**Background**

Builders of assembly and machining cells need to move a workpiece, gripper or gauge along a straight line and stop it anywhere. They want a belt-driven linear positioning axis, sold without motor and clamped to a flat bed. We expect to sell 300 a year of this short size. Longer versions should use the same parts.

**Goals**

- Travel of at least 150 mm, in an axis at most 680 mm long and 180 mm wide. The load face is at most 120 mm above the bed.
- 1,700 N of pull at the carriage.
- 5 m/s in the longer versions, from a gearbox that turns at up to 2,000 rev/min.
- Working loads, one at a time and reversed on every stroke: 2,500 N normal to the bed, 1,800 N sideways, and moments of 250 Nm roll, 250 Nm pitch and 120 Nm yaw.
- A 20 kg load that runs on at 0.5 m/s is stopped at either end without damage.
- Mass of at most 15 kg, so that one fitter can place it.
- Guide play and belt slack can be taken out with hand tools, on the bed.

**Constraints**

- Motor adapters have a 68 mm spigot and four M6 screws on a 60 mm square. They drive by a 40 mm (size 19) jaw-coupling hub or by a 20 mm shaft with a 6 mm key. Either end must accept the motor.
- Loads are held by M8 T-nuts to DIN 508 in two rows 130 mm apart; the bed uses the same nuts, 90 mm apart.
- Dry chips and dust fall on the axis; guide and belt must stay covered.
- Works cost: at most €900.
- We build linear units. We have turning, milling, sawing, grinding, broaching and assembly, and suppliers for castings, sheet metal, extrusions, gears, mouldings, rubber, die-cutting, heat treatment, plating, anodising and catalogue parts.

---

**What the loads ask for**

I size the carriage for static loads at least 1.4 times the working ones: 3,500 N normal, 3,000 N sideways, and 400, 360 and 180 Nm in roll, pitch and yaw. For the belt I take a pull of 1,900 N with peaks of 2,090 N. Because the working loads reverse on every stroke, fatigue matters as much as yield.

**Belt between the rollers, not above them**

The height limit decides the stacking. The belt's clamp and its holder are about 17 mm high. Above the guide they would lift the load face from 106 to about 123 mm, over the limit. So the upper belt run lies in a central trough of a closed profile, with a row of rollers on each side. The lower run returns in a channel under the trough's floor.

The carriage must reach through the profile's top. One central neck, 10 mm thick and 106 mm long, is the simplest way, but 250 Nm of roll bends it to 250,000 / (106 × 10² / 6) = 142 MPa, reversed on every stroke. That is too much for aluminium. Two legs 84 mm apart carry the same moment mainly as push and pull, about 3,000 N each. That makes three slots: two for the legs and one for the belt's holders.

**Rods and rollers for the price**

Ground rails with recirculating ball carriages would carry more, but they need accurately milled seats along the whole profile and cost more than plain shafting and catalogue rollers. The €900 aim decides for four hardened 10 mm rods in the profile and eight grooved track rollers of 35 mm.

The rods lie in extruded seats that are 10.2 mm open. Once the rods are in, the lips are rolled down to a 9.0 mm mouth, so there are no screws along the rods.

Each bar carries four rollers at 45 mm pitch. The first and third run on the lower rod, the second and fourth on the upper. A centred 3,500 N puts 875 N on each of four rollers. At 360 Nm of pitch, the outermost carries 360,000 × 67.5 / 10,125 = 2,400 N, where 10,125 mm² is the sum of the squared distances of the four loaded rollers.

Every roller sits on an eccentric with 0.5 mm throw. A 25 mm hole in each side wall reaches the eccentrics one after another as the carriage is moved, so play is set on the bed. The bars' screw holes let each bar shift 0.3 mm either way, which absorbs the scatter in the rods' spacing.

**Pulley size and the way the torque gets in**

5 m/s at 2,000 rev/min needs at least 150 mm a turn. With an 8 mm pitch, 18 teeth give 144 mm and fail. 26 teeth would need 1,900 N × 33.1 mm = 63 Nm. I take 22 teeth: 176 mm a turn and 1,900 × 28.0 mm = 53 Nm.

The pulley has claws for the size 19 coupling, but that coupling's star bears only 21 Nm, or 750 N of pull. So the pulley also has a 20 mm keyed bore. With a key over its full 68 mm, standing 2.5 mm out of the shaft, the flank sees 5,320 N / (68 × 2.5) = 31 MPa.

Both ends get the same pulley and the same block, so the motor can sit at either end. The blocks are bored straight through without a shoulder, and circlips locate the 6008 bearings.

**Holding and stretching the belt**

The belt is 30 mm wide and rated at 4,500 N. I tension it to 1,900 N, so that the slack run stays taut. With the carriage at one end, nine tenths of the peak pull fall on the short run, which then carries 1,900 + 0.9 × 2,090, or about 3,800 N. Each end lies in a clamp with eight grooves, 475 N a tooth.

Each clamp hangs from an adjuster that two M8 grub screws push toward the middle of the carriage. Each adjuster has 6 mm of take-up, 12 mm together. The screws are reached through the wiper plate once its two large screws are out.

The belt pulls 23.5 mm below the grub screws, so it tips the adjuster with 3,800 × 0.0235 = 89 Nm. Wings 4.6 mm thick with R1.5 roots take this in the carriage. The adjuster's body stays 2 mm under the profile's roof because its tail lifts when it tips.

**Covering three slots**

Bellows are the other choice. Between wiper plates and end plates there is 188 mm of free length, and bellows that fold to a fifth would leave about 125 mm of travel. An axis about 40 mm longer would mend that within the brief, but every length would need its own bellows, while bands are cut from one roll.

Instead, a spring-steel band 17 mm wide and 0.15 mm thick covers each slot and lies on magnet strips. Sliders in the carriage lift it over the legs, or through the belt's holders, and lay it down again. Bends of R80 stress it to 200,000 × 0.15 / 160 = 190 MPa. Felts round the carriage close the gap where the slots are open beneath it.

**Making 300 a year**

- **Extrusions:** the profile in 6063-T6, the carriage plate and adjusters in 6061-T6. One die for each serves every length. The profile leaves the press closed, and its slots are milled afterwards. The carriage needs the stronger alloy for the notches above its legs.
- **Milled from 6061 bar:** end plates, pulley blocks, roller bars and belt clamps. Pocket corners follow stock cutters.
- **Turned:** pulleys from toothed bar, flanges from tube, and eccentrics from free-cutting steel.
- **Moulded:** wiper plates and sliders in acetal, caps and covers in TPE. The volume is low for tools, but they too serve all lengths.
- **Die-cut:** the felts.
- **Bought:** belt, bands, magnet strip, shafting, track rollers, bearings, circlips, shims, sleeves, nipples, rubber buffers and screws.

**Order of assembly**

1. Slide in the rods, roll their seats shut and stick in the magnet strips.
2. Fit rollers and eccentrics to the bars and hang the bars slack under the carriage plate; glue in its side felts.
3. Roll the carriage in, set the rollers through the side holes, and tighten the bars through holes in the profile's floor.
4. Slide the flanges and press the bearings on the pulleys, fit these into the blocks between circlips, screw each block to its end plate from the plate's inner face, and screw in the buffers.
5. Thread and clamp the belt, push in the adjusters, screw on the end plates and tension the belt.
6. Thread the bands and sliders, pull the bands taut and clamp them.
7. Fit wiper felts, wiper plates, caps and covers.

**Check against the brief**

- **Travel:** met, 400 − 206 − 2 × 9 = 176 mm between buffers, where 150 mm are asked.
- **Size:** met as drawn, 614 mm long (limit 680), 163 mm wide over the service caps (180), load face at 106 mm (120).
- **Mass:** met by estimate as drawn, 12.8 kg of the 15 allowed; to be checked again with the thicker carriage.
- **Pull of 1,700 N:** missed as drawn even through the keyed shaft at low speed, because the adjusters' wings carry this pull and must first be thickened. The load on the belt's teeth at low speed has still to be checked against its maker's table. Missed through the jaw coupling, which gives 750 N. Probably missed at 5 m/s too, to be tested: I estimate that the belt's teeth bear about 1,250 N at 6 m/s. Neither has a cheap cure: even 19 teeth would ask 1,700 × 24.2 mm = 41 Nm of the coupling, and a 50 mm belt, the next stock width, would make the axis about 183 mm wide.
- **5 m/s:** missed until the longer versions have limit switches and room to brake. The gearbox turns at 1,705 rev/min, within its limit; running at that speed is to be tested.
- **Working loads:** missed as drawn, as the carriage and the adjusters' wings have no safe margin against fatigue yet. Once they are thicker, the loads are to be tested. What matters most is fatigue at the notches over the carriage's legs.
- **End stop:** to be tested. Load and carriage, about 25 kg at 0.5 m/s, have 3.1 J; I expect a pair of buffers to take about 11 J.
- **Adjustment on the bed:** met for rollers and belt. Each eccentric has 0.22 mm of lift left, and the adjusters have their 12 mm of take-up.
- **Motor, load and bed interfaces:** met. Both blocks have a 68 mm bore and four M6 on a 60 mm square; both pulleys have size 19 claws and a 20 mm bore with a 6 mm keyway. The 10 mm T-slots for M8 nuts lie 130 mm apart on top and 90 mm apart below. The pulley blocks shut the ends of the bed slots, so the nuts enter through a 22 mm gap at mid-length.
- **Covering:** to be tested with chips and dust.
- **Cost:** not costed. Suppliers' prices and our own hours must be added up against the €900 before release. Rods with track rollers, shared end units and common extrusions serve it.

**Weak spots**

The notches over the legs and the adjusters' wings come close to their fatigue limit if loads somewhat above the brief's reverse on every stroke, and I have allowed nothing for the carriage's anodised skin. As a break could throw the load, both must be thickened until a fatigue sum that counts the skin leaves a safe margin; the load face may rise for it. The buffers are no protection above 0.5 m/s, and this size has only 13 mm of spare travel at each end to brake in. I therefore limit it to 0.5 m/s, which is 170 rev/min at the pulley. The manual must give this limit, and it must be set in the motor's controller before the first run. The longer versions need limit switches in the profile's grooves that brake the motor ahead of the buffers; the distance has to be worked out and added to their length. The bar screws can only be reached from below, so re-seating a bar means lifting the axis off its bed.

The model that follows is of the short size. It doesn't have the thicker carriage and wings yet, and I won't release it without them. Are 750 N through the coupling and, at 5 m/s, an estimated 1,250 N or slightly more enough for you?

design.py (build123d, millimetres) builds the pieces and their assembly, and ends with product, the parts list, where each made piece names the folder of its shop programs. Its other words: bodies: what moves as one, the first standing still; joins: how the copies of a body hold; joints: a tree, each at 0 in the pose drawn; flexible: thin and springy; stops: copies that meet at the end of a range; couples: gears, screws, belts and cables; order: each copy with the way it comes from, and how far; show: about six seconds of the product at work; stands: false if it is held, hung or bolted down; mounted: what a wall, door or bench holds; bends: pressed aside as the other moves; in_place: wound, tied or threaded where it sits; carries: the load of its use; yearly: how many are made in a year; spec: the ratings, loads, sizes and flows of such a product; tolerances: datums, sizes and fits that matter, by piece. Part 1 of 2:

FILE: design.py
"""Belt-driven linear axis, size 160, with a roller carriage and three cover bands."""
from math import acos, asin, cos, degrees, pi, sin

from build123d import *


# Screws, by their thread
COARSE, CORE, CLEAR = {5: 0.8, 6: 1, 8: 1.25}, {5: 4.2, 6: 5, 8: 6.8}, {5: 5.5, 6: 6.6, 8: 9}  # pitch, tap drill, clearance hole
HEAD, KEY, COUNTERBORE = {5: 8.5, 6: 10, 8: 13}, {5: 4, 6: 5, 8: 6}, {6: (11, 6.3), 8: (14, 8.3)}  # ISO 4762
SINK, SUNK_HEAD = {5: 11.4, 6: 13.6}, 2.24  # ISO 10642: countersink, and head over thread
BAND_SCREW_L, TENSION_SCREW_L = 10, 16

# Guide profile
LENGTH, WIDTH, HEIGHT, CORNER = 400, 160, 80, 1.5
SIDE_WALL, TOP_WALL, WEB, FLOOR_Z = 7, 3, 3.5, 17  # the side walls carry the upper rods
TROUGH_W, RETURN_H = 58, 13.5  # rooms for the belt's upper and lower run
GUSSET = 4.5  # in the lower room's upper corners: it carries a web down to the floor at full thickness
CORE_AT, CORE_SIZE = (61.5, 12), (9, 18)  # hollow under each lower rod
BAND_YS, RECESS_W, RECESS_DEEP = (-42, 0, 42), 17.6, 0.3
TOP_SLOT = 12  # under each band
MAGNET_W, MAGNET_T = 2, 1  # a magnet strip on each side of each slot holds its band down
MAGNET_YS = [y + side * (RECESS_W - MAGNET_W) / 2 for y in BAND_YS for side in (-1, 1)]
KEY_WAY_D = 9  # in the floor under each roller bar: a key reaches the bar's screws in turn
BED_SLOT_Y, BED_SLOT = 45, (10, 7, 18, 13.5)  # T-slots for DIN 508 M8 nuts: mouth, lip, head, depth
NUT_ENTRY_L = 22  # the pulley blocks shut these slots' ends, so the nuts go in through a gap in the lips
LIP_R = 0.5  # under the lips of all extruded T-slots, so that the nuts bear flat
FOOT_GROOVE = ((0, 6), (5, 6), (7, 4), (11, 4), (11, 14), (0, 14))  # for mounting blocks: depth, height
SWITCH_GROOVE = ((0, 59.5), (1.2, 60), (1.2, 61), (0, 67))  # for limit switch brackets: depth, height
CAP_D, CAP_T = 30, 1.5
SERVICE_D, CAP_SKIRT, CAP_WALL, CAP_BEAD = 25, 9, 1.1, 0.45
END_SCREWS = ((6, 72.5, 74, 20), (8, 71.5, 27, 20))  # thread, y, z, length

# Roller guide
ROD_D, ROD_Y, ROLLER_Z, ROD_CHAMFER = 10, 56, 50, 0.5
SEAT_LIP, SEAT_OPEN, SEAT_BEAD = 2.2, 10.2, (1.8, 0.5)  # a seat is extruded open, with a bead on each lip that is rolled down on the rod
ROLLER_D, ROLLER_W, ROLLER_BORE, ROLLER_REACH, ROLLER_RING = 35, 15.9, 12, 20.65, 18  # track roller LFR5201-10
THROW, LIFT, SNUG = 0.5, 0.25, 0.03  # the eccentric's offset; its setting until the roller touches the rod; and on until it just grips
ROD_DZ = ROLLER_REACH + LIFT
ROLLER_PITCH = 45
ROLLER_XS = [(k - 1.5) * ROLLER_PITCH for k in range(4)]
BAR_SCREW_XS = (-ROLLER_PITCH, -33, 0, 33, ROLLER_PITCH)  # their clearance lets the bars take up the rods' gauge, 0.6 either way
BAR_L, BAR_H, BAR_IN, BAR_OUT = 206, 29, 22, 13.5  # in and out: from the plane of the rollers
SHIM_D, SHIM_T, SHIM_SEAT = 18, 2, 19.4  # DIN 988; it lies half sunk in the pocket's far wall
POCKET_L, POCKET_W, POCKET_R = 42, ROLLER_W + SHIM_T, 5.5
ECC_D, ECC_HEAD, ECC_COLLAR, ECC_JOURNAL, ECC_HOLE = 22, 4.5, 16, 17.5, 6.4
PILOT_BORE, ECC_L = 10, 26  # the eccentric turns in both walls: on its head, and on a pilot in line with it
ECC_SHOULDER, ECC_HEAD_D, ECC_JOURNAL_D, PILOT_D = BAR_OUT - ROLLER_W / 2, ECC_D - 0.04, ROLLER_BORE - 0.02, PILOT_BORE - 0.03
SHIM_DEEP, PILOT_DEEP = ECC_SHOULDER + ROLLER_W + SHIM_T, ECC_L + 0.4
KEY_D, KEY_R, KEY_DEEP, DOT_D, DOT_DEEP = 2.5, 8.8, 2.5, 1.5, 0.3  # holes for the pin key, and a dot that marks the throw
FELT_X, FELT_HOLE, FELT_W, FELT_T, FELT_H = 95, 10, 8.4, 6, 35
NIPPLE_SEAT, NIPPLE_DEEP = 12, 3.2

# Carriage
CAR_L, CAR_Z, CAR_TOP, CAR_CORNER = 182, 82.5, 106, 1
LOAD_SLOT_Y, LOAD_SLOT = 65, (10, 7, 16.5, 13.5)  # T-slots for DIN 508 M8 nuts: mouth, lip, head, depth
CAR_GROOVE = ((0, 89), (2, 90), (2, 98.5), (0, 99.5))  # for the switch vane: depth, height
LEG_W, LEG_L, LEG_Z, LEG_THREAD, WIPER_THREAD = 10, 106, ROLLER_Z + BAR_H / 2, 14, 11.5
LEG_R, TUNNEL_R = 3, 0.5  # the legs' roots, and the corners of the tunnels over them
TUNNEL_W, TUNNEL_H, TUNNEL_Z, OPENING = 26, 6, 90.5, 23  # the bands' way through the carriage
PORT_Y, PORT_Z, PORT_D, PORT_SLIT, PORT_THREAD = 20, 90.5, 6.8, 5, 49  # M8 ports of the belt tensioner
SLIT_Z = TUNNEL_Z + (TUNNEL_H - PORT_SLIT) / 2  # the slit between the ports shares the tunnel's ceiling
WIPER_T, WIPER_SCREW_Z = 15, 98
WIPER_WALL, DRAFT = 2.5, 0.8
WIPER_PINS = ((54.2, 102.4, 3.4), (76.2, 102.4, 3.6), (74.5, 90.8, 4))  # hollows round its T-slots: y, z, diameter
WIPER_SCREWS = ((5, BAND_YS[2], WIPER_SCREW_Z), (8, PORT_Y, PORT_Z))  # thread, y, z; the large ones close the ports
SLEEVE = {5: (5.3, 7), 8: (8.4, 11)}  # steel sleeves that keep the screws' force off the plastic: bore, outside

# Felt seals round the carriage's underside
SEAL_T, SEAL_SQUEEZE, SEAL_Y, SIDE_SEAL_H, END_SEAL_TOP = 3, 0.3, 66, 6, 90
SEAL_Z, END_SEAL_W = HEIGHT - SEAL_SQUEEZE, 2 * SEAL_Y + SEAL_T

# Buffers: the roller bars meet them 6 before a wiper plate would meet an end plate
BUFFER_AT, BUFFER_D, BUFFER_H, BUFFER_DISC, BUFFER_STUD = (46, 48), 20, 15, 1.5, 5
BUFFER_SEAT, BUFFER_DEEP = 24, 6
TRAVEL = LENGTH - BAR_L - 2 * (BUFFER_H - BUFFER_DEEP)

# Cover bands and their sliders
BAND_W, BAND_L = 17, 424
BAND_T, BAND_TAIL = 0.15, 10  # pliers pull it taut, with about 20 N, by a tail behind the idler's end plate
BAND_Z, BAND_TOP_Z = HEIGHT - RECESS_DEEP, 88  # its underside on the profile and in the carriage
BAND_LIFT_X, BAND_R, BAND_PLAY = 105, 80, 0.15  # where it starts to rise, its bends, and the room over it
BAND_ANGLE = degrees(acos(1 - (BAND_TOP_Z - BAND_Z) / (2 * BAND_R)))
PLAY = 0.2  # a side, between sliding sections
RAIL_Z = TUNNEL_Z - TUNNEL_H / 2 + PLAY
RAIL_L, SLIDER_L, SLIDER_Z, KEEPER_L, KEEPER_TOP, RAMP_L = 40, 32, 84, 4, 90.5, 15
SHOE_L, SHOE_TOP, NOSE_L, EAR_W, EAR_T = 10, 85, 15, 24, 2
SLIDER_LEAD = 1  # chamfers that lead it into the carriage

# End plates and pulley blocks
PLATE_T, PLATE_H, PLATE_CORNER, CUTTER_R = 12, 90, 1, 2.2
BAND_SLOT_L, BAND_EYE, SET_SCREW_GAP = 21, 5, 11
BAND_SLOT_H = 4  # the smallest cutter that reaches through
SET_SCREW_YS = [y + side * SET_SCREW_GAP / 2 for y in BAND_YS for side in (-1, 1)]
BELT_SLOT_L, BELT_SLOT_H, BELT_SLOT_DZ = 42, 10, 27
BLOCK_L, BLOCK_W, BLOCK_H, BLOCK_CHAMFER, BLOCK_AXIS = 95, 100, 78, 1, 51  # axis: from the end plate
BLOCK_SCREWS, BLOCK_THREAD = (58, 40), 14.5  # M8 pattern
WINDOW_W, WINDOW_H, WINDOW_R, WINDOW_DEEP = 38, 66, 10.5, 44
MOTOR_HOLES, MOTOR_THREAD = 60, 12  # motor face: four M6 on a square round the bearing bore
BEARING_BORE, BEARING_D, BEARING_W, BEARING_RING = 40, 68, 15, 48  # ball bearing 6008
BEARING_SEAT = BEARING_D - 0.01  # K7, between the circlips
CLIP_GROOVE, CLIP_SLOT, CLIP_T, CLIP_B, CLIP_LUG, CLIP_GAP = 71, 2.65, 2.5, 6.1, 7.8, 9  # DIN 472, 68 x 2.5
COVER_D, COVER_T = 75, 2
COVER_SEAT, COVER_SKIRT, COVER_GRIP = 3, 7, 0.3
AXIS_X, AXIS_Z = LENGTH / 2 + PLATE_T + BLOCK_AXIS, BLOCK_H / 2

# Belt drive: HTD 8M
PITCH, TEETH, BELT_W, BELT_BACK, BELT_LAND, BELT_GAP = 8, 22, 30, 1.55, 0.69, 12
BELT_TOOTH = ((0.96, 3.17), (1.77, 2.61), (2.37, 1.56), (2.9, 0))  # half a tooth: along, depth
PITCH_R = TEETH * PITCH / (2 * pi)
BELT_TEETH = round((4 * AXIS_X + TEETH * PITCH - BELT_GAP) / PITCH)
GROOVE_W, GROOVE_DEEP, GROOVE_TIP, FACE_W = 5.5, 3.6, 0.6, 32
FLANGE_D, FLANGE_T, FLANGE_HUB, FLANGE_L, FLANGE_BORE = 60, 1.5, 46, 3, 40.1
BEARING_Y = FACE_W / 2 + FLANGE_L
CLIP_Y = BEARING_Y + BEARING_W
JOURNAL_D, JOURNAL_END = BEARING_BORE + 0.01, CLIP_Y  # k6
PULLEY_BORE, KEYWAY_W, KEYWAY_TO = 20, 6, 12.8  # H7, with a DIN 6885 keyway: a plug-in shaft carries the full torque
CLAWS, CLAW_D, CLAW_BORE, CLAW_H = 3, 39.5, 22, 13  # half of a size 19 jaw coupling, 40 across, whose star bears 21 Nm, 42 at a peak
STAR_R, STAR_LEG, STAR_CROWN = 15, 8, 20  # the star's six crowned legs: where they are widest, that width, and their flanks' radius
CLAMP_TEETH, CLAMP_W, CLAMP_T, CLAMP_SCREWS = 8, 56, 8, (48, 42)
CLAMP_GROOVE, CLAMP_ROOT, CLAMP_TIP = 5.3, 2.5, 1  # the belt's tooth form: width, and the radii at floor and mouth
CLAMP_L, CLAMP_RUN = CLAMP_TEETH * PITCH, BELT_W + 0.5
CLAMP_X, CLAMP_Z = (BELT_GAP + CLAMP_L) / 2, AXIS_Z + PITCH_R - BELT_LAND
ROOF_GAP = 2  # between the adjuster and the profile's roof: the belt tips its tail up
ADJUSTER_TOP, ADJUSTER_HEAD, LUG_D, BAND_WAY = HEIGHT - TOP_WALL - ROOF_GAP, 44, 5.8, (18, 3)
WING_Z, WING_TOP, WING_R = SLIT_Z - PORT_SLIT / 2 + PLAY, SLIT_Z + PORT_SLIT / 2 - PLAY, 1.5  # the adjuster's wings, and the roots of wings and neck
# The belt tips the adjuster: a step on top at the outer end, and a lead-in under each wing at the inner end, make it bear inboard of its ends
STEP_L, STEP_DEEP, LEAD_L, LEAD_ANGLE, LEAD_R, LEAD_OUT = 3, 0.3, 7, 2, 2, 4
LEAD_Y, LEAD = OPENING / 2 + LEAD_R, Pos(LEAD_L - CLAMP_L / 2, 0, WING_Z) * Rot(0, LEAD_ANGLE, 0) * Pos(0, 0, -LEAD_R)

UP, DOWN = (Align.CENTER, Align.MIN), (Align.CENTER, Align.MAX)
STANDING, HANGING = (Align.CENTER, Align.CENTER, Align.MIN), (Align.CENTER, Align.CENTER, Align.MAX)


def pair(y, z):
    return (-y, z), (y, z)


def corners_at(sketch, y, z):
    """A section's corner, and its twin on the other side."""
    return [sketch.vertices().sort_by_distance((*at, 0))[0] for at in pair(y, z)]


def tapped_hole(d, deep):
    """A blind thread, drilled two pitches deeper."""
    Hole(d / 2, deep)
    Hole(CORE[d] / 2, deep + 2 * COARSE[d])


def side_grooves(points):
    """Cuts a groove into both side faces of the section that is being drawn."""
    for side in (1, -1):
        Polygon(*[(side * (WIDTH / 2 - deep), z) for deep, z in points[::-side]], align=None, mode=Mode.SUBTRACT)


def t_slot(mouth, lip, head, deep, floor_r, lip_r):
    with BuildSketch() as slot:
        with Locations((0, lip)):
            Rectangle(head, deep - lip, align=UP)
        fillet(slot.vertices().group_by(Axis.Y)[-1], floor_r)
        fillet(slot.vertices().group_by(Axis.Y)[0], lip_r)
        Rectangle(mouth, lip, align=UP)
    return slot.sketch


def base_outline(height, corner, lip_r):
    """The outline that the profile and its end plates share."""
    with BuildSketch() as outline:
        Rectangle(WIDTH, height, align=UP)
        chamfer(outline.vertices().group_by(Axis.Y)[-1], corner)
        side_grooves(FOOT_GROOVE)
        roots = [v for v in outline.vertices() if any(abs(abs(v.X) - WIDTH / 2 + deep) + abs(v.Y - z) < 0.01 for deep, z in FOOT_GROOVE[2:5])]
        fillet(roots, CUTTER_R)
        with Locations(*pair(BED_SLOT_Y, 0)):
            add(t_slot(*BED_SLOT, CUTTER_R, lip_r), mode=Mode.SUBTRACT)
    return outline.sketch


def profile_section(rolled):
    """It is extruded as a closed hollow; the three slots are milled. Once the rods lie in it, a rolling head drawn through each side shuts their seats."""
    inner, outer, seat = TROUGH_W / 2 + WEB, WIDTH / 2 - SIDE_WALL, BAND_YS[2] + TOP_SLOT / 2
    lip, boss, boss_y = ROD_DZ - SEAT_LIP, BAR_H / 2 + 1.5, ROD_Y + POCKET_W / 2
    roof, service = HEIGHT - TOP_WALL, ROLLER_Z + SERVICE_D / 2
    with BuildSketch() as rooms:
        Polygon((inner, FLOOR_Z), (seat, FLOOR_Z), (seat, ROLLER_Z - lip), (boss_y, ROLLER_Z - lip), (boss_y, ROLLER_Z - boss),
                (outer, ROLLER_Z - boss), (outer, service), (outer - 4, ROLLER_Z + lip), (seat, ROLLER_Z + lip), (seat, roof), (inner, roof), align=None)
        Polygon((0, FLOOR_Z), (0, FLOOR_Z - RETURN_H), (inner, FLOOR_Z - RETURN_H), (inner, FLOOR_Z - GUSSET), (inner - GUSSET, FLOOR_Z), align=None)
        mirror(about=Plane.YZ)
        with Locations((0, FLOOR_Z + WEB)):
            Rectangle(TROUGH_W, roof - FLOOR_Z - WEB, align=UP)
        with Locations(*pair(*CORE_AT)):
            Rectangle(*CORE_SIZE)
        fillet(rooms.vertices(), 1)
    with BuildSketch() as section:
        add(base_outline(HEIGHT, CORNER, LIP_R))
        side_grooves(SWITCH_GROOVE)
        add(rooms.sketch, mode=Mode.SUBTRACT)
        with Locations(*[Pos(y, ROLLER_Z) * Rot(0, 0, turn) * Pos(0, -ROD_DZ) for y in (-ROD_Y, ROD_Y) for turn in (0, 180)]):
            if not rolled:
                with Locations((0, SEAT_LIP)):
                    Rectangle(SEAT_OPEN + 2 * SEAT_BEAD[0], SEAT_BEAD[1], align=UP)
                with Locations((0, SEAT_OPEN - ROD_D / 2)):
                    SlotOverall(2 * SEAT_OPEN, SEAT_OPEN, rotation=90, mode=Mode.SUBTRACT)
            Circle(ROD_D / 2, mode=Mode.SUBTRACT)
    return section.sketch


def screw_reach(d, length):
    """How deep the profile is tapped for a screw through the end plate."""
    return length - PLATE_T + COUNTERBORE[d][1] + 2.5


def make_guide_profile(rolled=True):
    with BuildPart() as profile:
        extrude(Plane.YZ * profile_section(rolled), LENGTH / 2, both=True)
        with Locations(*[(0, y, HEIGHT) for y in BAND_YS]):
            Box(LENGTH, TOP_SLOT, TOP_WALL + 1.5, align=HANGING, mode=Mode.SUBTRACT)
            Box(LENGTH, RECESS_W, RECESS_DEEP, align=HANGING, mode=Mode.SUBTRACT)
        with Locations(*[(0, y, BAND_Z) for y in MAGNET_YS]):
            Box(LENGTH, MAGNET_W, MAGNET_T, align=HANGING, mode=Mode.SUBTRACT)
        with BuildSketch(), GridLocations(0, 2 * BED_SLOT_Y, 1, 2):
            RectangleRounded(NUT_ENTRY_L, BED_SLOT[2], POCKET_R)
        extrude(amount=BED_SLOT[1] + 1, mode=Mode.SUBTRACT)
        with Locations(*[(0, y, 0) for y in BAND_YS[::2]]):
            Cylinder(KEY_WAY_D / 2, FLOOR_Z + 1, align=STANDING, mode=Mode.SUBTRACT)
        with Locations(Plane.XZ.offset(WIDTH / 2), Plane.XZ.offset(-WIDTH / 2)), Locations((0, ROLLER_Z)):
            Cylinder(SERVICE_D / 2, 4 * SIDE_WALL, mode=Mode.SUBTRACT)
        for d, y, z, length in END_SCREWS:
            with Locations(Plane.YZ.offset(LENGTH / 2), Plane.YZ.offset(-LENGTH / 2)), Locations(*pair(y, z)):
                tapped_hole(d, screw_reach(d, length))
    return profile.part


def make_guide_rod():
    with BuildPart() as rod:
        Cylinder(ROD_D / 2, LENGTH - 0.5, rotation=(0, 90, 0))
        chamfer(rod.edges().filter_by(GeomType.CIRCLE), ROD_CHAMFER)
    return rod.part


def make_service_cap():
    """The bead of its soft skirt snaps behind the side wall."""
    r = SERVICE_D / 2
    with BuildPart() as cap:
        with BuildSketch(Plane.XZ) as half:
            Polygon((0, 0), (r - CAP_WALL, 0), (r - CAP_WALL + 0.15, -CAP_SKIRT), (r - 0.3, -CAP_SKIRT), (r + CAP_BEAD, -SIDE_WALL - 0.6), (r - 0.1, 0.1 - SIDE_WALL),
                    (r, 0), (CAP_D / 2, 0), (CAP_D / 2, CAP_T - 0.3), (CAP_D / 2 - 0.5, CAP_T), (0, CAP_T), align=None)
            fillet(half.vertices().sort_by_distance((r - CAP_WALL, 0))[0], 0.4)
        revolve(axis=Axis.Z)
    return cap.part


def make_end_plate():
    """Its inner face lies at x = 0."""
    with BuildPart() as plate:
        with BuildSketch(Plane.YZ):
            add(base_outline(PLATE_H, PLATE_CORNER, CUTTER_R))
            with Locations(*[(y, BAND_Z + BAND_SLOT_H / 2) for y in BAND_YS]):
                SlotOverall(BAND_SLOT_L, BAND_SLOT_H, mode=Mode.SUBTRACT)
                Circle(BAND_EYE / 2, mode=Mode.SUBTRACT)
            with Locations((0, AXIS_Z)), GridLocations(0, 2 * BELT_SLOT_DZ, 1, 2):
                SlotOverall(BELT_SLOT_L, BELT_SLOT_H, mode=Mode.SUBTRACT)
        extrude(amount=PLATE_T)
        for d, y, z, _ in END_SCREWS:
            with Locations(Plane.YZ.offset(PLATE_T)), Locations(*pair(y, z)):
                CounterBoreHole(CLEAR[d] / 2, COUNTERBORE[d][0] / 2, COUNTERBORE[d][1])
        with Locations(Plane((0, 0, AXIS_Z), (0, 1, 0), (-1, 0, 0))), GridLocations(*BLOCK_SCREWS, 2, 2):
            CounterBoreHole(CLEAR[8] / 2, COUNTERBORE[8][0] / 2, COUNTERBORE[8][1])
        with Locations(*[Pos(0, *at) * Rot(0, -90, 0) for at in pair(*BUFFER_AT)]):
            CounterBoreHole(5 / 2, BUFFER_SEAT / 2, BUFFER_DEEP)
        with Locations(*[(PLATE_T / 2, y, PLATE_H) for y in SET_SCREW_YS]):
            Hole(5 / 2, PLATE_H - BAND_Z - BAND_SLOT_H / 2)
    return plate.part


def make_pulley_block():
    """The pulley's axis is y; the end plate lies toward -x."""
    with BuildPart() as block:
        with Locations((BLOCK_L / 2 - BLOCK_AXIS, 0, 0)):
            Box(BLOCK_L, BLOCK_W, BLOCK_H)
        chamfer(block.edges().filter_by(Plane.XZ), BLOCK_CHAMFER)
        with BuildSketch(Plane.YZ.offset(-BLOCK_AXIS)):
            RectangleRounded(WINDOW_W, WINDOW_H, WINDOW_R)
        extrude(amount=WINDOW_DEEP, mode=Mode.SUBTRACT)
        with Locations(Plane.YZ.offset(-BLOCK_AXIS)), GridLocations(*BLOCK_SCREWS, 2, 2):
            tapped_hole(8, BLOCK_THREAD)
        with Locations(Plane.XZ):
            Hole(BEARING_SEAT / 2)
        with Locations(Plane.XZ, Plane.ZX):
            with Locations((0, 0, CLIP_Y)):
                Cylinder(CLIP_GROOVE / 2, CLIP_SLOT, align=STANDING, mode=Mode.SUBTRACT)
            with Locations((0, 0, BLOCK_W / 2)):
                CounterSinkHole(BEARING_D / 2, BEARING_D / 2 + 0.5, BLOCK_W / 2 - CLIP_Y, 90)  # centres the motor's adapter
                with GridLocations(MOTOR_HOLES, MOTOR_HOLES, 2, 2):
                    tapped_hole(6, MOTOR_THREAD)
    return block.part


def pulley_section():
    outside = PITCH_R - BELT_LAND
    with BuildSketch() as section:
        Circle(outside)
        with PolarLocations(outside, TEETH):
            SlotOverall(2 * GROOVE_DEEP, GROOVE_W, mode=Mode.SUBTRACT)
        fillet([v for v in section.vertices() if Vector(v).length > outside - 0.01], GROOVE_TIP)
    return section.sketch

def claw_gap():
    """The room toward +x for two legs of the star and a claw of the motor's hub: 90 degrees wide at the legs' crowns."""
    crown = Vector(STAR_R, STAR_LEG / 2 - STAR_CROWN).rotate(Axis.Z, 90 / CLAWS)
    with BuildSketch() as gap:
        Rectangle(CLAW_D + STAR_R, CLAW_D)
        for y in (crown.Y, -crown.Y):
            with Locations((crown.X, y)):
                Circle(STAR_CROWN, mode=Mode.INTERSECT)
        fillet(gap.vertices(), POCKET_R)
    return gap.sketch


def make_pulley():
    with BuildPart() as pulley:
        extrude(pulley_section(), FACE_W / 2, both=True)
        Cylinder(JOURNAL_D / 2, 2 * JOURNAL_END)
        chamfer(pulley.edges().group_by(Axis.Z)[0], 0.5)
        with BuildSketch(Plane.XY.offset(JOURNAL_END)):
            Circle(CLAW_D / 2)
            Circle(CLAW_BORE / 2, mode=Mode.SUBTRACT)
            with PolarLocations(0, CLAWS):
                add(claw_gap(), mode=Mode.SUBTRACT)
        extrude(amount=CLAW_H)
        Hole(PULLEY_BORE / 2)
        Box(KEYWAY_TO, KEYWAY_W, 2 * JOURNAL_END, align=(Align.MIN, Align.CENTER, Align.CENTER), mode=Mode.SUBTRACT)
    return pulley.part

FLANGE_OUTLINE = ((FLANGE_BORE / 2, 0), (PITCH_R, 0), (FLANGE_D / 2, 0.5), (FLANGE_D / 2, FLANGE_T), (FLANGE_HUB / 2, FLANGE_T),
                  (FLANGE_HUB / 2, FLANGE_L), (FLANGE_BORE / 2, FLANGE_L))


def make_pulley_flange():
    with BuildPart() as flange:
        with BuildSketch(Plane.XZ):
            Polygon(*FLANGE_OUTLINE, align=None)
        revolve(axis=Axis.Z)
    return flange.part


def make_block_cover():
    """Its soft skirt is squeezed into the bearing bore."""
    seat = BEARING_D / 2 + COVER_GRIP
    with BuildPart() as cover:
        with BuildSketch(Plane.XZ) as half:
            Polygon((0, 0), (seat - COVER_T, 0), (seat - COVER_T + 0.2, -COVER_SKIRT), (seat - 0.7, -COVER_SKIRT), (seat, -COVER_SEAT), (seat, 0),
                    (COVER_D / 2, 0), (COVER_D / 2, COVER_T - 0.5), (COVER_D / 2 - 0.5, COVER_T), (0, COVER_T), align=None)
            fillet(half.vertices().sort_by_distance((seat - COVER_T, 0))[0], 1)
        revolve(axis=Axis.Z)
    return cover.part


def carriage_outline():
    """The outline that the carriage plate and its wiper plates share."""
    with BuildSketch() as outline:
        with Locations((0, CAR_Z)):
            Rectangle(WIDTH, CAR_TOP - CAR_Z, align=UP)
        with Locations(*pair(LOAD_SLOT_Y, CAR_TOP)):
            add(t_slot(*LOAD_SLOT, 3, LIP_R), rotation=180, mode=Mode.SUBTRACT)
        chamfer(outline.vertices().group_by(Axis.Y)[0] + outline.vertices().group_by(Axis.Y)[-1], CAR_CORNER)
        side_grooves(CAR_GROOVE)
    return outline.sketch


def carriage_section():
    with BuildSketch() as section:
        add(carriage_outline())
        with Locations(*pair(BAND_YS[2], LEG_Z)):
            Rectangle(LEG_W, CAR_Z - LEG_Z, align=UP)
        for side in (-1, 1):
            fillet(corners_at(section, BAND_YS[2] + side * LEG_W / 2, CAR_Z), LEG_R)
        with Locations(*[(y, TUNNEL_Z) for y in BAND_YS]):
            RectangleRounded(TUNNEL_W, TUNNEL_H, TUNNEL_R, mode=Mode.SUBTRACT)
        with Locations((0, CAR_Z)):
            Rectangle(OPENING, TUNNEL_Z - CAR_Z, align=UP, mode=Mode.SUBTRACT)
        with Locations((0, SLIT_Z)):
            Rectangle(2 * PORT_Y, PORT_SLIT, mode=Mode.SUBTRACT)
        with Locations(*pair(PORT_Y, PORT_Z)):
            Circle(PORT_D / 2, mode=Mode.SUBTRACT)
        with Locations(*pair(SEAL_Y, SEAL_Z)):
            Rectangle(SEAL_T - SEAL_SQUEEZE, SIDE_SEAL_H, align=UP, mode=Mode.SUBTRACT)
    return section.sketch


def make_carriage_plate():
    with BuildPart() as plate:
        extrude(Plane.YZ * carriage_section(), CAR_L / 2, both=True)
        with BuildSketch(Plane.XY.offset(LEG_Z)):  # pockets for the outer sliders
            with GridLocations(CAR_L, 2 * BAND_YS[2], 2, 2):
                RectangleRounded(CAR_L - LEG_L, OPENING, POCKET_R)
        extrude(amount=TUNNEL_Z - LEG_Z, mode=Mode.SUBTRACT)
        with Locations(*[(x, y, LEG_Z) for x in BAR_SCREW_XS for y in BAND_YS[::2]]):
            tapped_hole(6, LEG_THREAD)
        for (d, y, z), deep in zip(WIPER_SCREWS, (WIPER_THREAD, PORT_THREAD)):
            with Locations(Plane.YZ.offset(CAR_L / 2), Plane.YZ.offset(-CAR_L / 2)), Locations(*pair(y, z)):
                tapped_hole(d, deep)
    return plate.part


def wiper_core():
    """The wiper plate is cored out from the carriage's side"""
    with BuildSketch() as hollow:
        with Locations((0, CAR_Z + WIPER_WALL)):
            Rectangle(2 * (LOAD_SLOT_Y - WIPER_WALL) - LOAD_SLOT[2], CAR_TOP - CAR_Z - 2 * WIPER_WALL, align=UP)
            Rectangle(WIDTH - 2 * (CAR_GROOVE[1][0] + WIPER_WALL), CAR_TOP - LOAD_SLOT[3] - CAR_Z - 2 * WIPER_WALL, align=UP)
        for d, y, z in WIPER_SCREWS:
            with Locations(*pair(y, z)):
                Circle(HEAD[d] / 2 + 1.8, mode=Mode.SUBTRACT)
        fillet(hollow.vertices(), 1)
        for y, z, d in WIPER_PINS:
            with Locations(*pair(y, z)):
                Circle(d / 2)
    with BuildPart() as core:
        extrude(Plane.YZ * hollow.sketch, WIPER_T - WIPER_WALL, taper=DRAFT)
        with Locations((0, 0, END_SEAL_TOP + PLAY)):  # seat of the felt
            Box(2 * (SEAL_T - SEAL_SQUEEZE), END_SEAL_W + 2 * PLAY, END_SEAL_TOP - HEIGHT, align=HANGING)
        with Locations(*[(SEAL_T, y, SHOE_TOP + PLAY) for y in BAND_YS]):  # seats of the sliders' ears
            Box(2 * EAR_T + PLAY, EAR_W + 2 * PLAY, SHOE_TOP - HEIGHT, align=HANGING)
    return core.part


def make_wiper_plate():
    """Its face toward the carriage lies at x = 0."""
    with BuildPart() as wiper:
        extrude(Plane.YZ * carriage_outline(), WIPER_T, taper=DRAFT)
        add(wiper_core(), mode=Mode.SUBTRACT)
        for (d, y, z), relief in zip(WIPER_SCREWS, (0, PLAY)):  # the large heads bear on their sleeves alone
            with BuildSketch(Plane.YZ.offset(WIPER_T - d - relief)), Locations(*pair(y, z)):
                Circle(HEAD[d] / 2 + PLAY)
            extrude(amount=WIPER_T, taper=-DRAFT, mode=Mode.SUBTRACT)
            with BuildSketch(Plane.YZ), Locations(*pair(y, z)):
                Circle((SLEEVE[d][1] + PLAY) / 2)
            extrude(amount=WIPER_T, taper=-DRAFT, mode=Mode.SUBTRACT)
    return wiper.part


def make_wiper_felt():
    """Clamped between carriage and wiper plate, it sweeps the profile between the sliders' noses."""
    with BuildPart() as felt:
        with BuildSketch():
            Rectangle(END_SEAL_W, END_SEAL_TOP - SEAL_Z, align=UP)
            with Locations(*[(y, 0) for y in BAND_YS]):
                Rectangle(RECESS_W, SHOE_TOP - SEAL_Z, align=UP, mode=Mode.SUBTRACT)
            with Locations(*pair(PORT_Y, PORT_Z - SEAL_Z)):
                Circle(SLEEVE[8][1] / 2, mode=Mode.SUBTRACT)
        extrude(amount=SEAL_T)
    return felt.part


def make_side_felt():
    with BuildPart() as felt:
        Box(CAR_L, SIDE_SEAL_H, SEAL_T, align=STANDING)
    return felt.part


def band_side(above, to_z):
    """What lies between the height to_z and the band's underside, raised by `above`."""
    with BuildSketch() as side:
        with BuildLine():
            flat = Line((BAND_L / 2, BAND_Z + above), (BAND_LIFT_X, BAND_Z + above))
            hollow = JernArc(flat @ 1, flat % 1, BAND_R - above, -BAND_ANGLE)
            crest = JernArc(hollow @ 1, hollow % 1, BAND_R + above, BAND_ANGLE)
            Polyline(crest @ 1, (0, BAND_TOP_Z + above), (0, to_z), (BAND_L / 2, to_z), flat @ 0)
        make_face()
    return side.sketch


def make_band_slider():
    """Between two cheeks a shoe holds the band down, a ramp carries it up and a keeper turns it level; the carriage ends at x = 0."""
    shift, neck = Pos(-CAR_L / 2, 0), SEAL_T + EAR_T
    with BuildPart() as slider:
        for length, width, amount in ((RAIL_L, TUNNEL_W, TUNNEL_H - 2 * PLAY), (SLIDER_L, OPENING, SLIDER_Z - RAIL_Z)):
            with BuildSketch(Plane.XY.offset(RAIL_Z)) as plan, Locations((-length / 2, 0)):
                Rectangle(length, width - 2 * PLAY)
                chamfer(plan.vertices().group_by(Axis.X)[0], SLIDER_LEAD)
            extrude(amount=amount, taper=DRAFT)
        with BuildSketch(Plane.XY.offset(SLIDER_Z)):
            Rectangle(3 * SLIDER_L, RECESS_W)
        extrude(amount=2 * TUNNEL_H, taper=-DRAFT, mode=Mode.SUBTRACT)
        with BuildSketch(Plane.XZ):
            with Locations((RAMP_L / 2 - SLIDER_L + 0.5, SLIDER_Z)):
                Trapezoid(RAMP_L, TUNNEL_Z - SLIDER_Z, 85, align=UP)
            add(shift * band_side(0, CAR_TOP), mode=Mode.SUBTRACT)
        extrude(amount=RECESS_W / 2 + 0.5, both=True)
        for start, end, top, width in ((0.5 - RAIL_L, 0.5 - RAIL_L + KEEPER_L, KEEPER_TOP, RECESS_W + 1), (-SHOE_L, 0, SHOE_TOP, RECESS_W + 1),
                                       (0, neck, SHOE_TOP, RECESS_W), (neck, NOSE_L, CAR_Z - PLAY, BAND_W)):  # keeper, shoe, neck and nose
            with BuildSketch(Plane.XZ):
                with Locations(((start + end) / 2, BAND_Z)):
                    Rectangle(end - start, top - BAND_Z, align=UP)
                add(shift * band_side(BAND_T + BAND_PLAY, 0), mode=Mode.SUBTRACT)
            extrude(amount=width / 2, both=True)
        with Locations((neck - EAR_T / 2, 0, SHOE_TOP)):
            Box(EAR_T, EAR_W, SHOE_TOP - CAR_Z - 0.5, align=HANGING)  # its ears lie between the felt and the wiper plate
    return slider.part


def make_roller_bar():
    """The rollers' plane is y = 0; the eccentrics go in from +y."""
    with BuildPart() as bar:
        with Locations((0, (BAR_OUT - BAR_IN) / 2)):
            Box(BAR_L, BAR_IN + BAR_OUT, BAR_H)
        with BuildSketch():
            with Locations(*[(x, 0) for x in ROLLER_XS]):
                RectangleRounded(POCKET_L, POCKET_W, POCKET_R)
            with Locations(*pair(FELT_X, 0)):
                Circle(FELT_HOLE / 2)
        extrude(amount=BAR_H, both=True, mode=Mode.SUBTRACT)
        with Locations(*[(x, BAND_YS[2] - ROD_Y) for x in BAR_SCREW_XS]):
            Hole(CLEAR[6] / 2)
        with Locations(*[Pos(x, BAR_OUT, 0) * Rot(-90, 0, 0) for x in ROLLER_XS]):
            CounterBoreHole(6 / 2, ECC_D / 2, BAR_OUT)
            CounterBoreHole(PILOT_BORE / 2, SHIM_SEAT / 2, SHIM_DEEP, PILOT_DEEP)
        with Locations(*[Pos(x, BAR_OUT, 0) * Rot(-90, 0, 0) for x in (-FELT_X, FELT_X)]):
            CounterBoreHole(6 / 2, NIPPLE_SEAT / 2, NIPPLE_DEEP, BAR_OUT)
    return bar.part


def make_eccentric():
    """Its head's face lies at z = 0; the journal stands off toward +x."""
    with BuildPart() as eccentric:
        Cylinder(PILOT_D / 2, ECC_L, align=HANGING)
        chamfer(eccentric.edges().group_by(Axis.Z)[0], 0.3)
        Cylinder(ECC_HEAD_D / 2, ECC_HEAD, align=HANGING)
        with Locations((THROW, 0)):
            Cylinder(ECC_COLLAR / 2, ECC_SHOULDER, align=HANGING)
            Cylinder(ECC_JOURNAL_D / 2, ECC_SHOULDER + ECC_JOURNAL, align=HANGING)
        CounterSinkHole(ECC_HOLE / 2, SINK[6] / 2, counter_sink_angle=90)
        with Locations((0, -KEY_R), (0, KEY_R)):
            Hole(KEY_D / 2, KEY_DEEP)
        with Locations((KEY_R, 0)):
            Hole(DOT_D / 2, DOT_DEEP)
    return eccentric.part


def make_oil_felt():
    """Its hollow ends press on both rods."""
    with BuildPart() as felt:
        with BuildSketch():
            Rectangle(FELT_W, FELT_H)
            with GridLocations(0, 2 * ROD_DZ, 1, 2):
                Circle(ROD_D / 2 - 0.3, mode=Mode.SUBTRACT)
        extrude(amount=FELT_T)
    return felt.part


def adjuster_section():
    with BuildSketch() as section:
        with Locations((0, CLAMP_Z)):
            Rectangle(CLAMP_W, ADJUSTER_TOP - CLAMP_Z, align=UP)
            Rectangle(LEG_W, CAR_Z - CLAMP_Z, align=UP)
            Rectangle(BELT_W + 1, BELT_LAND + BELT_BACK - PLAY, align=UP, mode=Mode.SUBTRACT)  # squeezes the belt's back
        with Locations((0, CAR_Z)):
            Rectangle(OPENING - 2 * PLAY, PORT_Z - CAR_Z, align=UP)
        with Locations((0, SLIT_Z)):
            Rectangle(2 * PORT_Y, PORT_SLIT - 2 * PLAY)
        fillet(corners_at(section, OPENING / 2 - PLAY, WING_Z) + corners_at(section, LEG_W / 2, CAR_Z), WING_R)
        with Locations(*pair(PORT_Y, PORT_Z)):
            Circle(LUG_D / 2)
        with Locations((0, BAND_TOP_Z)):  # the middle band passes here, under a bridge that ties the wings
            SlotOverall(*BAND_WAY, mode=Mode.SUBTRACT)
    return section.sketch


def make_belt_adjuster():
    with BuildPart() as adjuster:
        extrude(Plane.YZ * adjuster_section(), CLAMP_L / 2, both=True)
        with Locations((ADJUSTER_HEAD, 0, ADJUSTER_TOP)):  # the head is cut back for the slider
            Box(CLAMP_L, CLAMP_W, CAR_TOP - ADJUSTER_TOP, align=STANDING, mode=Mode.SUBTRACT)
        with Locations((ADJUSTER_HEAD - STEP_L, 0, WING_TOP - STEP_DEEP)):
            Box(CLAMP_L, CLAMP_W, CAR_TOP - WING_TOP, align=STANDING, mode=Mode.SUBTRACT)
        with BuildSketch(Plane(LEAD * Plane.YZ.offset(LEAD_OUT).location)), Locations(*pair(LEAD_Y + PORT_Y / 2, 0)):
            SlotCenterToCenter(PORT_Y, 2 * LEAD_R)
        extrude(amount=-CLAMP_L, mode=Mode.SUBTRACT)
        with Locations((0, 0, ADJUSTER_TOP)), GridLocations(*CLAMP_SCREWS, 2, 2):
            Cylinder(5 / 2, ADJUSTER_TOP - CLAMP_Z, align=HANGING, mode=Mode.SUBTRACT)
    return adjuster.part


def make_belt_clamp():
    """Its toothed face lies at z = 0."""
    with BuildPart() as groove:
        with BuildSketch():
            SlotCenterToCenter(CLAMP_RUN, CLAMP_GROOVE, rotation=90)
        extrude(amount=-GROOVE_DEEP)
        fillet(groove.edges().group_by(Axis.Z)[0], CLAMP_ROOT)
    with BuildPart() as clamp:
        Box(CLAMP_L, CLAMP_W, CLAMP_T, align=HANGING)
        with GridLocations(PITCH, 0, CLAMP_TEETH, 1):
            add(groove.part, mode=Mode.SUBTRACT)
        fillet([edge for mouth in clamp.faces().sort_by(Axis.Z)[-1].inner_wires() for edge in mouth.edges()], CLAMP_TIP)
        with Locations(Pos(0, 0, -CLAMP_T) * Rot(180, 0, 0)), GridLocations(*CLAMP_SCREWS, 2, 2):
            CounterSinkHole(CLEAR[5] / 2, SINK[5] / 2, counter_sink_angle=90)
    return clamp.part


# Bought parts
def belt_point(s, h):
    """The point s along the pitch line from the middle of the upper run, and h outside it."""
    half_loop = 2 * AXIS_X + pi * PITCH_R
    if s > half_loop - AXIS_X:
        return -belt_point(s - half_loop, h)
    wrap = max(s - AXIS_X, 0) / PITCH_R
    return Vector(min(s, AXIS_X) + (PITCH_R + h) * sin(wrap), (PITCH_R + h) * cos(wrap))


def make_belt():
    tooth = [(-u, deep) for u, deep in BELT_TOOTH[::-1]] + list(BELT_TOOTH)
    inside = [belt_point((BELT_GAP + PITCH) / 2 + k * PITCH + u, -BELT_LAND - deep) for k in range(BELT_TEETH) for u, deep in tooth]
    with BuildPart() as belt:
        with BuildSketch(Plane.XZ):
            SlotCenterToCenter(2 * AXIS_X, 2 * (PITCH_R + BELT_BACK))
            Polygon(*inside[::-1], align=None, mode=Mode.SUBTRACT)
            with Locations((0, PITCH_R)):
                Rectangle(BELT_GAP, PITCH, mode=Mode.SUBTRACT)
        extrude(amount=BELT_W / 2, both=True)
    return belt.part


def make_cover_band():
    with BuildPart() as band:
        with BuildSketch(Plane.XZ):
            add(band_side(BAND_T, 0))
            add(band_side(0, 0), mode=Mode.SUBTRACT)
            mirror(about=Plane.YZ)
            with Locations((BAND_L / 2, BAND_Z)):
                Rectangle(2 * BAND_TAIL, BAND_T, align=UP)
        extrude(amount=BAND_W / 2, both=True)
    return band.part


def make_magnet_strip():
    with BuildPart() as strip:
        Box(LENGTH - 1, MAGNET_W, MAGNET_T, align=HANGING)
    return strip.part


def make_buffer_stud():
    with BuildPart() as stud:
        Cylinder(5 / 2, BUFFER_STUD, align=HANGING)
        chamfer(stud.edges().group_by(Axis.Z)[0], 0.5)
        Cylinder(BUFFER_D / 2, BUFFER_DISC, align=STANDING)
    return stud.part


def make_buffer():
    with BuildPart() as buffer:
        with Locations((0, 0, BUFFER_H)):
            Cylinder(BUFFER_D / 2, BUFFER_H - BUFFER_DISC, align=HANGING)
        fillet(buffer.edges().group_by(Axis.Z)[-1], 1.5)
    return buffer.part


def make_ring(bore, outside, width):
    with BuildPart() as ring:
        Cylinder(outside / 2, width)
        Hole(bore / 2)
    return ring.part


def make_spacer(bore, outside, length):
    with BuildPart() as spacer:
        Cylinder(outside / 2, length, align=STANDING)
        Hole(bore / 2)
    return spacer.part


def make_bearing_outer_ring():
    with BuildPart() as ring:
        add(make_ring(BEARING_D - 7, BEARING_D, BEARING_W))
        add(make_ring(BEARING_RING + 0.1, BEARING_D, BEARING_W - 1))  # seals
    return ring.part


def make_roller():
    with BuildPart() as roller:
        add(make_ring(ROLLER_RING + 0.02, ROLLER_D, ROLLER_W - 0.2))
        chamfer(roller.edges().filter_by(GeomType.CIRCLE).group_by(SortBy.RADIUS)[-1], 0.6)
        Torus(ROLLER_REACH + 0.05, ROD_D / 2 + 0.05, mode=Mode.SUBTRACT)
    return roller.part


def make_circlip():
    """Its gap points to -y."""
    with BuildPart() as clip:
        with BuildSketch():
            Circle(CLIP_GROOVE / 2)
            with Locations((0, -0.2 * CLIP_B)):
                Circle(CLIP_GROOVE / 2 - 0.8 * CLIP_B, mode=Mode.SUBTRACT)
            with Locations(*pair(CLIP_GAP / 2 + 3, CLIP_LUG / 2 + 1 - CLIP_GROOVE / 2)):
                Circle(CLIP_LUG / 2 - 0.5)
                Circle(1.25, mode=Mode.SUBTRACT)
            Rectangle(CLIP_GAP, CLIP_GROOVE, align=DOWN, mode=Mode.SUBTRACT)
        extrude(amount=CLIP_T)
    return clip.part


def make_oil_nipple():
    with BuildPart() as nipple:
        with BuildSketch():
            RegularPolygon(3.5, 6, major_radius=False)
        extrude(amount=3)
        Cylinder(3, 5, align=HANGING)
        with Locations((0, 0, 3)):
            CounterSinkHole(1, 2.8)
    return nipple.part

def make_screw(d, length, head, rise, key, sunk=False):
    """A socket screw: with a cylindrical head, a countersunk one, or none."""
    top = 0 if sunk else rise
    with BuildPart() as screw:
        Cylinder(d / 2, length, align=HANGING)
        chamfer(screw.edges().group_by(Axis.Z)[0], d / 10)
        if sunk:
            Cone(d / 2, head / 2, rise, align=HANGING)
        elif head:
            Cylinder(head / 2, rise, align=STANDING)
            chamfer(screw.edges().group_by(Axis.Z)[-1], d / 10)
        with BuildSketch(Plane.XY.offset(top)):
            RegularPolygon(key / 2, 6, major_radius=False)
        extrude(amount=-0.55 * d, mode=Mode.SUBTRACT)
    return screw.part


def make_cap_screw(d, length):
    return make_screw(d, length, HEAD[d], d, KEY[d])


def make_sunk_screw(d, length):
    return make_screw(d, length, SUNK_HEAD * d, (SUNK_HEAD - 1) * d / 2, d - 2, sunk=True)


def make_set_screw(d, length):
    return make_screw(d, length, 0, 0, d / 2)


# Places: the axis is the same after a half turn; the first of each pair is the drive end, or the front
ENDS = (Rot(0, 0, 180), Rot(0, 0, 0))
TO_END, TO_SIDE, TO_FRONT, FLIP = Rot(0, 90, 0), Rot(-90, 0, 0), Rot(90, 0, 0), Rot(180, 0, 0)
PLATES = [end * Pos(LENGTH / 2, 0, 0) for end in ENDS]
AXES = [Pos(side * AXIS_X, 0, AXIS_Z) for side in (-1, 1)]
BORES = [axis * way for axis in AXES for way in (TO_FRONT, TO_SIDE)]
MESH = 90 - degrees(((BELT_GAP + PITCH) / 2 - AXIS_X) % PITCH / PITCH_R)  # where a belt tooth lies on the idler
PULLEY_TURNS = (-MESH - 3 * 360 / TEETH, MESH)
CLIP_TURN = 25
BARS = [side * Pos(0, ROD_Y, ROLLER_Z) for side in ENDS]

ECC_TURNS = [turn + degrees(asin((LIFT + SNUG) / THROW)) for turn in (0, 180)]  # onto the lower and the upper rod
ECCENTRICS = [bar * Pos(x, BAR_OUT, 0) * TO_SIDE * Rot(0, 0, ECC_TURNS[k % 2]) for bar in BARS for k, x in enumerate(ROLLER_XS)]
ROLLERS = [place * Pos(THROW, 0, -BAR_OUT) for place in ECCENTRICS]
WIPERS = [end * Pos(CAR_L / 2, 0, 0) for end in ENDS]
BUFFERS = [plate * Pos(BUFFER_DEEP, *at) * Rot(0, -90, 0) for plate in PLATES for at in pair(*BUFFER_AT)]
CLAMPS = [end * Pos(CLAMP_X, 0, 0) for end in ENDS]


def copies(name, *numbers):
    return [f"{name}-{n}" for n in numbers]


def several(name, each, k):
    """The k-th set of `each` copies."""
    return copies(name, *range(k * each + 1, (k + 1) * each + 1))


def put(names, way, travel):
    return {"put": names, "from": list(way), "travel": travel}


def roller_pack(k):
    side = (0, 2 * k - 1, 0)
    return {"group": f"pack {k + 1}", "steps": [
        {"put": copies("Roller bar", k + 1)},
        put(several("Shim", 4, k), side, 30),
        put(several("Roller", 4, k) + several("Roller inner ring", 4, k), (0, 0, 1), 40),
        put(several("Eccentric", 4, k), side, 30),
        put(several("Eccentric screw", 4, k), side, 40),
        put(several("Oil nipple", 2, k), side, 15),
        put(several("Oil felt", 2, k), (0, 0, 1), 40)]}


def belt_end(k):
    return {"group": f"belt end {k + 1}", "steps": [
        {"put": copies("Belt adjuster", k + 1)},
        put(copies("Belt clamp", k + 1), (0, 0, -1), 20),
        put(several("Clamp screw", 4, k), (0, 0, -1), 25)]}


def end_unit(k):
    """Flanges and bearings are pressed on the pulley, which then goes into the warmed block, up to the first circlip."""
    front, back, inward = (0, -1, 0), (0, 1, 0), (1 - 2 * k, 0, 0)
    steps = [{"put": copies("Pulley", k + 1)}]
    for n, side in ((2 * k + 1, front), (2 * k + 2, back)):
        steps += [put(copies("Pulley flange", n), side, 40), put(copies("Bearing inner ring", n) + copies("Bearing outer ring", n), side, 40)]
    return [{"group": f"pulley {k + 1}", "steps": steps}, {"group": f"end {k + 1}", "steps": [
        {"put": copies("Pulley block", k + 1)},
        put(copies("Circlip", 2 * k + 2), back, 25),
        put([f"@pulley {k + 1}"], front, 100),
        put(copies("Circlip", 2 * k + 1), front, 25),
        put(copies("End plate", k + 1), inward, 20),
        put(several("Block screw", 4, k), inward, 30),
        put(several("Buffer", 2, k) + several("Buffer stud", 2, k), inward, 20)]}]


def at_both_ends(*kinds):
    """Steps that put in, at each end, so many copies of each kind."""
    return [put(several(name, each, k), (2 * k - 1, 0, 0), travel) for k in (0, 1) for name, each, travel in kinds]


if __name__ == "__main__":
    rod, plate, block, pulley, flange, cover = make_guide_rod(), make_end_plate(), make_pulley_block(), make_pulley(), make_pulley_flange(), make_block_cover()
    wiper, band, slider, bar, eccentric, felt = make_wiper_plate(), make_cover_band(), make_band_slider(), make_roller_bar(), make_eccentric(), make_oil_felt()
    adjuster, clamp, cap, clip, nipple, roller = make_belt_adjuster(), make_belt_clamp(), make_service_cap(), make_circlip(), make_oil_nipple(), make_roller()
    wiper_felt, side_felt, magnet, buffer, stud = make_wiper_felt(), make_side_felt(), make_magnet_strip(), make_buffer(), make_buffer_stud()
    inner_ring, outer_ring = make_ring(BEARING_BORE, BEARING_RING, BEARING_W), make_bearing_outer_ring()
    roller_ring, shim = make_ring(ROLLER_BORE, ROLLER_RING, ROLLER_W), make_spacer(ROLLER_BORE + 0.06, SHIM_D, SHIM_T)
    small_sleeve, large_sleeve = [make_spacer(*SLEEVE[d], WIPER_T - d) for d, _, _ in WIPER_SCREWS]
    m5x20, m6x20, m6x40, m8x16, m8x20 = [make_cap_screw(*size) for size in ((5, 20), (6, 20), (6, 40), (8, 16), (8, 20))]
    sunk_m5, sunk_m6, set_m5, set_m8 = make_sunk_screw(5, 16), make_sunk_screw(6, 35), make_set_screw(5, BAND_SCREW_L), make_set_screw(8, TENSION_SCREW_L)
    upper, lower = [[p * Pos(PLATE_T - COUNTERBORE[d][1], *at) * TO_END for p in PLATES for at in pair(y, z)] for d, y, z, _ in END_SCREWS]
    small, large = [[w * Pos(WIPER_T - d, *at) * TO_END for w in WIPERS for at in pair(y, z)] for d, y, z in WIPER_SCREWS]
    assembly = Compound(children=[
        make_guide_profile(),  # Guide profile-1
        *[Pos(0, y, ROLLER_Z + z) * rod for y in (-ROD_Y, ROD_Y) for z in (-ROD_DZ, ROD_DZ)],  # Guide rod
        *[Pos(0, y, BAND_Z) * magnet for y in MAGNET_YS],  # Magnet strip
        *[side * Pos(0, WIDTH / 2, ROLLER_Z) * TO_SIDE * cap for side in ENDS],  # Service cap
        *[place * plate for place in PLATES],  # End plate
        *[place * buffer for place in BUFFERS],  # Buffer
        *[place * stud for place in BUFFERS],  # Buffer stud
        *[place * m6x20 for place in upper],  # Upper plate screw
        *[place * m8x20 for place in lower],  # Lower plate screw
        *[axis * end * block for axis, end in zip(AXES, ENDS)],  # Pulley block
        *[p * Pos(COUNTERBORE[8][1], 0, AXIS_Z) * Rot(0, -90, 90) * at * m8x16 for p in PLATES for at in GridLocations(*BLOCK_SCREWS, 2, 2)],  # Block screw
        *[axis * TO_FRONT * Rot(0, 0, turn) * pulley for axis, turn in zip(AXES, PULLEY_TURNS)],  # Pulley
        *[bore * Pos(0, 0, FACE_W / 2) * flange for bore in BORES],  # Pulley flange
        *[bore * Pos(0, 0, BEARING_Y + BEARING_W / 2) * inner_ring for bore in BORES],  # Bearing inner ring
        *[bore * Pos(0, 0, BEARING_Y + BEARING_W / 2) * outer_ring for bore in BORES],  # Bearing outer ring
        *[bore * Pos(0, 0, CLIP_Y) * Rot(0, 0, CLIP_TURN) * clip for bore in BORES],  # Circlip
        *[bore * Pos(0, 0, BLOCK_W / 2) * cover for bore in BORES[1:]],  # Block cover
        Pos(0, 0, AXIS_Z) * make_belt(),  # Belt-1
        *[Pos(0, y, 0) * band for y in BAND_YS],  # Cover band
        *[p * Pos(PLATE_T / 2, y, BAND_Z + BAND_T + BAND_SCREW_L) * set_m5 for p in PLATES for y in SET_SCREW_YS],  # Band screw
        make_carriage_plate(),  # Carriage plate-1
        *[place * wiper for place in WIPERS],  # Wiper plate
        *[place * Pos(0, 0, SEAL_Z) * Rot(0, 90, 90) * wiper_felt for place in WIPERS],  # Wiper felt
        *[side * Pos(0, SEAL_Y + SEAL_T / 2, SEAL_Z + SIDE_SEAL_H / 2) * TO_FRONT * side_felt for side in ENDS],  # Side felt
        *[place * FLIP * small_sleeve for place in small],  # Wiper sleeve
        *[place * FLIP * large_sleeve for place in large],  # Access sleeve
        *[place * m5x20 for place in small],  # Wiper screw
        *[place * m8x20 for place in large],  # Access screw
        *[w * Pos(0, y, 0) * slider for w in WIPERS for y in BAND_YS],  # Band slider
        *[place * bar for place in BARS],  # Roller bar
        *[b * Pos(x, BAND_YS[2] - ROD_Y, -BAR_H / 2) * FLIP * m6x40 for b in BARS for x in BAR_SCREW_XS],  # Bar screw
        *[place * eccentric for place in ECCENTRICS],  # Eccentric
        *[place * Pos(0, 0, (SUNK_HEAD * 6 - SINK[6]) / 2) * sunk_m6 for place in ECCENTRICS],  # Eccentric screw
        *[place * roller for place in ROLLERS],  # Roller
        *[place * roller_ring for place in ROLLERS],  # Roller inner ring
        *[place * Pos(0, 0, -ROLLER_W / 2 - SHIM_T) * shim for place in ROLLERS],  # Shim
        *[b * Pos(x - FELT_T / 2, 0, 0) * Rot(0, 90, 90) * felt for b in BARS for x in (-FELT_X, FELT_X)],  # Oil felt
        *[b * Pos(x, BAR_OUT - NIPPLE_DEEP, 0) * TO_SIDE * nipple for b in BARS for x in (-FELT_X, FELT_X)],  # Oil nipple
        *[place * adjuster for place in CLAMPS],  # Belt adjuster
        *[place * Pos(0, 0, CLAMP_Z) * clamp for place in CLAMPS],  # Belt clamp
        *[c * Pos(0, 0, CLAMP_Z - CLAMP_T + (SINK[5] - SUNK_HEAD * 5) / 2) * FLIP * at * sunk_m5 for c in CLAMPS for at in GridLocations(*CLAMP_SCREWS, 2, 2)],  # Clamp screw
        *[c * Pos(ADJUSTER_HEAD - CLAMP_L / 2 + TENSION_SCREW_L, *at) * TO_END * set_m8 for c in CLAMPS for at in pair(PORT_Y, PORT_Z)],  # Tension screw
    ])

AL, EXTRUDED, BLACK, SILVER = "aluminium 6061-T6", "aluminium 6063-T6", "black anodised", "anodised aluminium"
CARRIED = {"Carriage plate": 1, "Wiper plate": 2, "Wiper felt": 2, "Side felt": 2, "Wiper sleeve": 4, "Access sleeve": 4, "Wiper screw": 4, "Access screw": 4, "Band slider": 6,
           "Roller bar": 2, "Bar screw": 10, "Eccentric": 8, "Eccentric screw": 8, "Roller inner ring": 8, "Shim": 8, "Oil felt": 4, "Oil nipple": 4,
           "Belt adjuster": 2, "Belt clamp": 2, "Clamp screw": 8, "Tension screw": 4}
BEARING = {"bought": "sealed ball bearing 6008-2RS, 40 x 68 x 15", "material": "bearing steel 100Cr6", "finish": "steel"}
TRACK_ROLLER = {"bought": "grooved track roller LFR5201-10, 12 x 35 x 15.9, sealed ball bearing", "material": "bearing steel 100Cr6", "finish": "steel"}
BUFFER = {"bought": "rubber stop buffer 20 x 15, NBR 70 Shore A, stud M5 x 5"}
MM_PER_DEGREE = TEETH * PITCH / 360
SWING = TRAVEL / 2 / MM_PER_DEGREE
PULL, PEAK_PULL = 1900, 2090  # N, at the carriage
BELT_RATING = 4500  # N in one run; tensioned to 1900, the slack run stays taut and the tight one carries 3800 at the peak pull


def made(folder, material, finish, **more):
    return {"folder": folder, "material": material, "finish": finish, **more}


def screw(size):
    return {"bought": size, "finish": "zinc steel"}


product = {
    "name": "Belt-driven linear axis with roller carriage",
    "yearly": 300,
    "pieces": {
        "Guide profile": made("guide_profile", EXTRUDED, SILVER, set=True),
        "Guide rod": made("guide_rod", "hardened shaft steel", "steel"),
        "Service cap": made("service_cap", "TPE", "black plastic"),
        "End plate": made("end_plate", AL, BLACK),
        "Pulley block": made("pulley_block", AL, BLACK),
        "Pulley": made("pulley", AL, BLACK),
        "Pulley flange": made("pulley_flange", AL, "aluminium"),
